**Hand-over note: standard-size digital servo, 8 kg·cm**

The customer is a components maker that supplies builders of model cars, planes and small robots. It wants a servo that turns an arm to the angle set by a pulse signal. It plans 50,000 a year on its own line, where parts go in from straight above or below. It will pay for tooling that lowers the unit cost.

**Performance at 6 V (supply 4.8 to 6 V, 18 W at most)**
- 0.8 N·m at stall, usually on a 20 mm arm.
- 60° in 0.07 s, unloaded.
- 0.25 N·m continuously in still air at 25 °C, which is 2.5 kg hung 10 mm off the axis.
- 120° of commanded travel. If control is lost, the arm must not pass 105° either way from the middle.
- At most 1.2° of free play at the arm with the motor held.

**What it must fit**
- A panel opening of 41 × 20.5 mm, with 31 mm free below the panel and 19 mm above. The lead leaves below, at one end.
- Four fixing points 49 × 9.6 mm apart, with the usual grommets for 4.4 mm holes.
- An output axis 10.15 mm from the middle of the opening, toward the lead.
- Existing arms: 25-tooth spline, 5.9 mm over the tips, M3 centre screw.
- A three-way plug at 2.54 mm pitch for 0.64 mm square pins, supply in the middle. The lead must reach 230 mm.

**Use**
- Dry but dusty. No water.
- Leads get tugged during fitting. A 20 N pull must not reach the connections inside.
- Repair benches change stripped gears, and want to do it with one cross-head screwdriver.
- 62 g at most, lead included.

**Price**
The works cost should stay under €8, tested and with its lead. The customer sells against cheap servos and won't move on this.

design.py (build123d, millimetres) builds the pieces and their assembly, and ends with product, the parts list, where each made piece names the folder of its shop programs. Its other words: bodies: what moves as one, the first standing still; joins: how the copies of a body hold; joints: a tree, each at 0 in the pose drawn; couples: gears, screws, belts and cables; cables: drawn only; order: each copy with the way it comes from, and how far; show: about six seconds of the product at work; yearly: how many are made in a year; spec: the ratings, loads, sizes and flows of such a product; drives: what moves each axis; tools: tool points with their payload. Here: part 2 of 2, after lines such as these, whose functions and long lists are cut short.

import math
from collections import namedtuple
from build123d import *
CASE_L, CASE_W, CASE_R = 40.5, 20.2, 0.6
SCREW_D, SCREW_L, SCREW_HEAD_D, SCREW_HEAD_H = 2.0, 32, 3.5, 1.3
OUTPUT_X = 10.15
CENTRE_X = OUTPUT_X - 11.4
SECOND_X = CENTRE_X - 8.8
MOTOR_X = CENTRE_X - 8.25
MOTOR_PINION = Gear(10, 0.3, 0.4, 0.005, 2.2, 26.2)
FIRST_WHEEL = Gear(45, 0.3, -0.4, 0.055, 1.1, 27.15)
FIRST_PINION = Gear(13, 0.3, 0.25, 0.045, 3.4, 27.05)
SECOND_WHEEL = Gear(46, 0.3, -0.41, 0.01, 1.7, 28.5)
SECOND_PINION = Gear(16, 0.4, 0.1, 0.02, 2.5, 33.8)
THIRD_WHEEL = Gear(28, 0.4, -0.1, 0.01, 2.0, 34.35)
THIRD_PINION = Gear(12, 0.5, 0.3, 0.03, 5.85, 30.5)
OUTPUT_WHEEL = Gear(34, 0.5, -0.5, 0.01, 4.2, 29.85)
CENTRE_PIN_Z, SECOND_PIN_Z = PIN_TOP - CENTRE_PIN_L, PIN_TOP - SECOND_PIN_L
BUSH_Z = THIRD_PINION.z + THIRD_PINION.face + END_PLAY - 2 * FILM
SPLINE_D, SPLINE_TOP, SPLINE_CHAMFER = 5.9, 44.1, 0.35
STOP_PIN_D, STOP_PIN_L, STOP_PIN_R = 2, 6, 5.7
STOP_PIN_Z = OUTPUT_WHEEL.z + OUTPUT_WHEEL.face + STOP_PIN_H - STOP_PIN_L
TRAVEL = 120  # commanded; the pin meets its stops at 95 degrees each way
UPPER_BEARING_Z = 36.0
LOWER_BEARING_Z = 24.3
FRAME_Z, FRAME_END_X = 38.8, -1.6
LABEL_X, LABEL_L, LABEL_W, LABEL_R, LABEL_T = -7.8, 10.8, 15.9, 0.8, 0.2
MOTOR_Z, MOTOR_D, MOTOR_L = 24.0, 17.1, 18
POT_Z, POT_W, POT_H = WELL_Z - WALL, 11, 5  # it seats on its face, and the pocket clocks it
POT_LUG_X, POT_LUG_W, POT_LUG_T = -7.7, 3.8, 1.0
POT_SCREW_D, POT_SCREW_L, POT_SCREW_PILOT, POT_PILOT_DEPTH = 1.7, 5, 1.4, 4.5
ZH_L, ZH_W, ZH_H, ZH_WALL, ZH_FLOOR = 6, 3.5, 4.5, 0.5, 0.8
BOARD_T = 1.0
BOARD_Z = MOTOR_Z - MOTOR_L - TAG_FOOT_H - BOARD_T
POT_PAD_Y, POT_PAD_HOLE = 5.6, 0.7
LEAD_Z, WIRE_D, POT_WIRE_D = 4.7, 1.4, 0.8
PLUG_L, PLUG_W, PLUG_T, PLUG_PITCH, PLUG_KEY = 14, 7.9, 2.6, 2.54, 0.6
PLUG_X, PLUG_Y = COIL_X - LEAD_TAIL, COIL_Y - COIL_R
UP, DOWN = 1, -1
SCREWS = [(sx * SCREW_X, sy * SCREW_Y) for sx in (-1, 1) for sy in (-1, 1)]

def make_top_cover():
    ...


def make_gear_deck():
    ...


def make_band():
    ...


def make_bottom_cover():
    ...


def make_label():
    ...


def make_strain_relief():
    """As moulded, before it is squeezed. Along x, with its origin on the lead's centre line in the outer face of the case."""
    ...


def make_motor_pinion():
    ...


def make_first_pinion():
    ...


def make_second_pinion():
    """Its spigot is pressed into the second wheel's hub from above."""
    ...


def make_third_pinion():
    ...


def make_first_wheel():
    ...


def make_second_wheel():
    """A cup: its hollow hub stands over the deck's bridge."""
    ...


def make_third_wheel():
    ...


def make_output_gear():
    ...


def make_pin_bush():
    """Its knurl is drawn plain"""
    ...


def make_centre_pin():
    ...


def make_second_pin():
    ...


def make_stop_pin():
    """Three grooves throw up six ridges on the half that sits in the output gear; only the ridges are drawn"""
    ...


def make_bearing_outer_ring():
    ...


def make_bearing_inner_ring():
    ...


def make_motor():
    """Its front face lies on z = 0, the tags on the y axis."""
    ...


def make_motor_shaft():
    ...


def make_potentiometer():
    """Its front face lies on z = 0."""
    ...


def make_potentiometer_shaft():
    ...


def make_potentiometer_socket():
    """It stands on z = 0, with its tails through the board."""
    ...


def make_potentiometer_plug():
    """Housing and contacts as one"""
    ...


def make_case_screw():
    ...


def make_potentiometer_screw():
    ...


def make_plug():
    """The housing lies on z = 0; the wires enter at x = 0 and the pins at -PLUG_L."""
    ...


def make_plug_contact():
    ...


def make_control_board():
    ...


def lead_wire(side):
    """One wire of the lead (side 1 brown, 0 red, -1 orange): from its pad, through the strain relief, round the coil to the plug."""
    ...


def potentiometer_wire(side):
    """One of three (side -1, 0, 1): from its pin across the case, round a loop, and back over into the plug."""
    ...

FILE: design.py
if __name__ == "__main__":
    outer_ring, inner_ring, case_screw, contact = make_bearing_outer_ring(), make_bearing_inner_ring(), make_case_screw(), make_plug_contact()
    assembly = Compound(children=[
        Location((0, 0, 0)) * make_gear_deck(),  # Gear deck-1
        Location((0, 0, 0)) * make_top_cover(),  # Top cover-1
        Location((0, 0, 0)) * make_band(),  # Band-1
        Location((0, 0, 0)) * make_bottom_cover(),  # Bottom cover-1
        *[Location((x, y, SCREW_HEAD_H), (180, 0, 0)) * case_screw for x, y in SCREWS],  # Case screw
        Location((LABEL_X, 0, FRAME_Z - LABEL_T)) * make_label(),  # Label-1
        Location((CENTRE_X, 0, BUSH_Z)) * make_pin_bush(),  # Pin bush-1
        Location((CENTRE_X, 0, CENTRE_PIN_Z)) * make_centre_pin(),  # Centre pin-1
        Location((SECOND_X, 0, SECOND_PIN_Z)) * make_second_pin(),  # Second pin-1
        Location((MOTOR_X, 0, MOTOR_Z)) * make_motor(),  # Motor-1
        Location((MOTOR_X, 0, MOTOR_Z)) * make_motor_shaft(),  # Motor shaft-1
        Location((MOTOR_X, 0, MOTOR_PINION.z)) * make_motor_pinion(),  # Motor pinion-1
        Location((CENTRE_X, 0, FIRST_WHEEL.z)) * make_first_wheel(),  # First wheel-1
        Location((CENTRE_X, 0, FIRST_PINION.z)) * make_first_pinion(),  # First pinion-1
        Location((SECOND_X, 0, SECOND_WHEEL.z)) * make_second_wheel(),  # Second wheel-1
        Location((SECOND_X, 0, SECOND_PINION.z), 180 / SECOND_PINION.teeth) * make_second_pinion(),  # Second pinion-1
        Location((CENTRE_X, 0, THIRD_WHEEL.z)) * make_third_wheel(),  # Third wheel-1
        Location((CENTRE_X, 0, THIRD_PINION.z), 180 / THIRD_PINION.teeth) * make_third_pinion(),  # Third pinion-1
        Location((OUTPUT_X, 0, OUTPUT_WHEEL.z)) * make_output_gear(),  # Output gear-1
        Location((OUTPUT_X + STOP_PIN_R, 0, STOP_PIN_Z)) * make_stop_pin(),  # Stop pin-1
        *[Location((OUTPUT_X, 0, z)) * outer_ring for z in (LOWER_BEARING_Z, UPPER_BEARING_Z)],  # Bearing outer ring
        *[Location((OUTPUT_X, 0, z)) * inner_ring for z in (LOWER_BEARING_Z, UPPER_BEARING_Z)],  # Bearing inner ring
        Location((OUTPUT_X, 0, POT_Z)) * make_potentiometer(),  # Potentiometer-1
        Location((OUTPUT_X, 0, POT_Z)) * make_potentiometer_shaft(),  # Potentiometer shaft-1
        Location((OUTPUT_X + POT_LUG_X, 0, POT_Z - POT_H), (180, 0, 0)) * make_potentiometer_screw(),  # Potentiometer screw-1
        Location((0, 0, BOARD_Z)) * make_control_board(),  # Control board-1
        Location((OUTPUT_X, POT_PAD_Y, BOARD_Z + BOARD_T)) * make_potentiometer_socket(),  # Potentiometer socket-1
        Location((OUTPUT_X, POT_PAD_Y, BOARD_Z + BOARD_T + ZH_FLOOR)) * make_potentiometer_plug(),  # Potentiometer plug-1
        Location((CASE_L / 2, 0, LEAD_Z)) * make_strain_relief(),  # Strain relief-1
        Location((PLUG_X, PLUG_Y, 0)) * make_plug(),  # Plug-1
        *[Location((PLUG_X - 2, PLUG_Y + k * PLUG_PITCH, PLUG_T / 2)) * contact for k in (-1, 0, 1)],  # Plug contact
    ])

NYLON, PINION_STEEL, TOUGH_STEEL = "PA6-GF30", "case-hardening steel 16MnCr5", "alloy steel 42CrMo4"
BLACK = "#26272b plastic"
MOTOR = "brushed DC motor 17.1 x 18, 6 V, 11800 rpm, stall 0.015 N m at 3.1 A, knurled 1.5 mm shaft"
POTENTIOMETER = "servo potentiometer 5k linear, 11 mm, 220 deg, flatted 3 mm shaft"
BEARING = "ball bearing MR106, 6 x 10 x 2.5, open"
PLUG = "JR servo plug, 3 crimp contacts at 2.54 mm, 3 A"


def hinge(name, moves, x, z, **more):
    return {"name": name, "type": "hinge", "on": "case", "moves": moves, "at": [x, 0, z], "axis": [0, 0, 1], **more}


def formed_thread(d, pitch, length):
    return [{"male": True, "d": d, "pitch": -pitch, "from": [0, 0, 0], "to": [0, 0, -length]}]


def put(*copies, way=UP, travel=20):
    return {"put": list(copies), "from": [0, 0, way], "travel": travel}


product = {
    "name": "Standard-size digital servo, 8 kg cm",
    "yearly": 50000,
    "pieces": {
        "Top cover": {"folder": "top_cover", "material": NYLON, "finish": BLACK},
        "Gear deck": {"folder": "gear_deck", "material": NYLON, "finish": BLACK},
        "Bottom cover": {"folder": "bottom_cover", "material": NYLON, "finish": BLACK},
        "Band": {"folder": "band", "material": "aluminium 6063-T6", "finish": "#f5334f anodised aluminium"},
        "Label": {"folder": "label", "material": "PET", "finish": "#f8483f plastic"},
        "Strain relief": {"folder": "strain_relief", "material": "TPE", "finish": "black rubber"},
        "Motor pinion": {"folder": "motor_pinion", "material": TOUGH_STEEL, "finish": "steel"},
        "First wheel": {"folder": "first_wheel", "material": "aluminium 7075-T6", "finish": "aluminium"},
        "First pinion": {"folder": "first_pinion", "material": PINION_STEEL, "finish": "steel"},
        "Second wheel": {"folder": "second_wheel", "material": "brass C360", "finish": "brass"},
        "Second pinion": {"folder": "second_pinion", "material": PINION_STEEL, "finish": "steel"},
        "Third wheel": {"folder": "third_wheel", "material": "phosphor bronze", "finish": "bronze"},
        "Third pinion": {"folder": "third_pinion", "material": PINION_STEEL, "finish": "steel"},
        "Output gear": {"folder": "output_gear", "material": "aluminium 7075-T6", "finish": "aluminium"},
        "Pin bush": {"folder": "pin_bush", "material": "brass C360", "finish": "brass"},
        "Control board": {"folder": "control_board", "material": "FR4", "finish": "green plastic"},
        "Centre pin": {"bought": "hardened dowel pin 2 h6 x 13, ground, length 0/-0.1", "material": "hardened steel, 60 HRC", "finish": "ground steel", "grams": 0.32},
        "Second pin": {"bought": "hardened dowel pin 2 h6 x 8, ground, length 0/-0.1", "material": "hardened steel, 60 HRC", "finish": "ground steel", "grams": 0.2},
        "Stop pin": {"bought": "grooved pin 2 x 6, half length, hardened steel, DIN 1472", "material": "hardened steel", "finish": "steel", "grams": 0.15},
        "Bearing outer ring": {"bought": BEARING, "material": "bearing steel", "finish": "ground steel", "grams": 0.4},
        "Bearing inner ring": {"bought": BEARING, "material": "bearing steel", "finish": "ground steel", "grams": 0.2},
        "Motor": {"bought": MOTOR, "material": "steel", "finish": "zinc steel", "grams": 18.5},
        "Motor shaft": {"bought": MOTOR, "material": "steel", "finish": "steel", "grams": 0.3},
        "Potentiometer": {"bought": POTENTIOMETER, "material": "PBT", "finish": "black plastic", "grams": 1.2},
        "Potentiometer shaft": {"bought": POTENTIOMETER, "material": "acetal", "finish": "black plastic", "grams": 0.1},
        "Potentiometer socket": {"bought": "JST ZH header B3B-ZR, 3 ways at 1.5 mm, keyed", "material": "PA66", "finish": "white plastic", "grams": 0.09},
        "Potentiometer plug": {"bought": "JST ZH housing ZHR-3 with crimp contacts, keyed", "material": "PA66", "finish": "white plastic", "grams": 0.08},
        "Case screw": {"bought": "thread-forming pan head screw 2 x 32, cross recess", "material": "steel", "finish": "blackened steel",
                       "threads": formed_thread(SCREW_D, 0.4, SCREW_L)},
        "Potentiometer screw": {"bought": "thread-forming pan head screw 1.7 x 5, cross recess", "material": "steel", "finish": "zinc steel",
                                "threads": formed_thread(POT_SCREW_D, 0.5, POT_SCREW_L)},
        "Plug": {"bought": PLUG, "material": "PA66", "finish": "black plastic", "grams": 0.25},
        "Plug contact": {"bought": PLUG, "material": "phosphor bronze", "finish": "gold", "grams": 0.08},
    },
    "bodies": {
        "case": ["Gear deck-1"],
        "output": ["Output gear-1", "Stop pin-1", "Bearing inner ring-1", "Bearing inner ring-2", "Potentiometer shaft-1"],
        "gear 3": ["Third wheel-1", "Third pinion-1"],
        "gear 2": ["Second wheel-1", "Second pinion-1"],
        "gear 1": ["First wheel-1", "First pinion-1"],
        "rotor": ["Motor shaft-1", "Motor pinion-1"],
    },
    "joins": [  # the gear pins and the bearings' inner rings are push fits, shut in by deck and cover, so the cover lifts off
        ["Motor pinion-1", "Motor shaft-1", "press"],
        ["First pinion-1", "First wheel-1", "press"],
        ["Second pinion-1", "Second wheel-1", "press"],
        ["Third pinion-1", "Third wheel-1", "press"],
        ["Stop pin-1", "Output gear-1", "press"],
        ["Bearing outer ring-1", "Gear deck-1", "press"],
        ["Bearing outer ring-2", "Top cover-1", "press"],
        ["Pin bush-1", "Top cover-1", "press"],
        ["Motor-1", "Gear deck-1", "glue"],
        ["Motor-1", "Band-1", "glue"],
        ["Control board-1", "Motor-1", "solder"],
        ["Potentiometer socket-1", "Control board-1", "solder"],
        ["Potentiometer plug-1", "Potentiometer socket-1", "press"],
        ["Label-1", "Top cover-1", "glue"],
    ],
    "joints": [
        hinge("output", "output", OUTPUT_X, UPPER_BEARING_Z, range=[-TRAVEL / 2, TRAVEL / 2]),
        hinge("gear 3", "gear 3", CENTRE_X, THIRD_WHEEL.z),
        hinge("gear 2", "gear 2", SECOND_X, SECOND_PINION.z),
        hinge("gear 1", "gear 1", CENTRE_X, FIRST_PINION.z),
        hinge("rotor", "rotor", MOTOR_X, MOTOR_Z),
    ],
    "couples": [  # 79 turns of the motor to one of the output
        {"follows": "gear 3", "drive": "output", "ratio": -OUTPUT_WHEEL.teeth / THIRD_PINION.teeth, "between": ["Third pinion-1", "Output gear-1"]},
        {"follows": "gear 2", "drive": "gear 3", "ratio": -THIRD_WHEEL.teeth / SECOND_PINION.teeth, "between": ["Second pinion-1", "Third wheel-1"]},
        {"follows": "gear 1", "drive": "gear 2", "ratio": -SECOND_WHEEL.teeth / FIRST_PINION.teeth, "between": ["First pinion-1", "Second wheel-1"]},
        {"follows": "rotor", "drive": "gear 1", "ratio": -FIRST_WHEEL.teeth / MOTOR_PINION.teeth, "between": ["Motor pinion-1", "First wheel-1"]},
    ],
    # At 6 V, lead and bridge pass 3 A at stall: 0.0145 N m x 79 x 72% = 0.82 N m.
    # The greased train slows the motor to 11300 rpm: / 79 = 143 rpm, or 0.07 s for 60 degrees.
    "drives": [{"joint": "output", "by": ["Motor-1", "Motor shaft-1"], "rated": 0.25, "peak": 0.8, "speed": 857, "brake": False}],
    "tools": [{"on": "Output gear-1", "at": [OUTPUT_X, 0, SPLINE_TOP], "payload_kg": 2.5}],
    # Rails: VBAT, 4.8 to 6 V from the host on the red and brown wires (22 AWG), 3 A at stall; +3V3 from regulator U2, 10 mA.
    # Motor: H-bridge Q1 to Q4 on VBAT; its tags are soldered straight into the board.
    # Potentiometer: across +3V3, its wiper to the converter of U1, by three wires and a keyed plug.
    # Command: pulses on the orange wire, through R1 to U1. There is no brake, fuse or stop button: the host cuts VBAT.
    # Stall: U1 reckons the winding's heat from its duty and the wiper's speed, and after 2 s of stall holds the duty to 30% (0.9 A).
    "cables": [
        *[{"d": WIRE_D, "finish": colour, "through": lead_wire(side)}
          for side, colour in ((1, "#5e2a26 plastic"), (0, "#e8222e plastic"), (-1, "#ff8424 plastic"))],
        *[{"d": POT_WIRE_D, "finish": "white plastic", "through": potentiometer_wire(side)} for side in (-1, 0, 1)],
    ],
    "order": [
        put("Gear deck-1"),
        put("Centre pin-1", "Second pin-1"),
        put("Bearing outer ring-1", "Bearing inner ring-1"),
        {"group": "motor", "steps": [put("Motor-1", "Motor shaft-1"), put("Motor pinion-1", travel=6)]},
        put("@motor", way=DOWN),
        {"group": "gear 1", "steps": [put("First wheel-1"), put("First pinion-1", travel=6)]},
        put("@gear 1"),
        {"group": "gear 2", "steps": [put("Second wheel-1"), put("Second pinion-1", travel=6)]},
        put("@gear 2"),
        {"group": "output", "steps": [put("Output gear-1"), put("Stop pin-1", way=DOWN)]},
        put("@output"),
        {"group": "gear 3", "steps": [put("Third pinion-1"), put("Third wheel-1", travel=6)]},
        put("@gear 3"),
        {"group": "cover", "steps": [put("Top cover-1"), put("Pin bush-1", way=DOWN), put("Bearing outer ring-2", "Bearing inner ring-2", way=DOWN)]},
        put("@cover"),  # over the greased train
        put("Potentiometer-1", "Potentiometer shaft-1", way=DOWN),  # it comes with its wires and plug; it and the output are at mid-travel
        put("Potentiometer screw-1", way=DOWN),
        put("Band-1", way=DOWN),  # with adhesive in its saddle; the potentiometer's plug hangs 20 out of its mouth
        {"group": "electronics", "steps": [
            put("Strain relief-1", travel=10),  # the bare lead is pushed through it first
            put("Plug-1", "Plug contact-1", "Plug contact-2", "Plug contact-3", travel=10),  # then the plug is crimped on the lead's outer end
            put("Control board-1", way=DOWN, travel=10),  # and its inner end is soldered in
            put("Potentiometer socket-1", travel=10),
            put("Potentiometer plug-1", travel=6),  # in the open, with the board held below the band
        ]},
        put("@electronics", way=DOWN),  # the wires fold in, the strain relief enters its notch, and the motor's tags are soldered from below
        put("Bottom cover-1", way=DOWN, travel=10),
        put("Case screw-1", "Case screw-2", "Case screw-3", "Case screw-4", way=DOWN, travel=SCREW_L + 4),
        put("Label-1", travel=10),
    ],
    "show": [
        {"move": {"output": 60}, "seconds": 1.2},
        {"move": {"output": -60}, "seconds": 2},
        {"move": {"output": 30}, "seconds": 1},
        {"move": {"output": -30}, "seconds": 0.8},
        {"move": {"output": 0}, "seconds": 1},
    ],
    "spec": {
        "grams": 55.6,
        "mates": [["Output gear-1", "M3"]],
        "volts": 6,
        "watts": 18,
        "loads": [{"joint": "output", "newton_metres": 0.8}],
    },
}
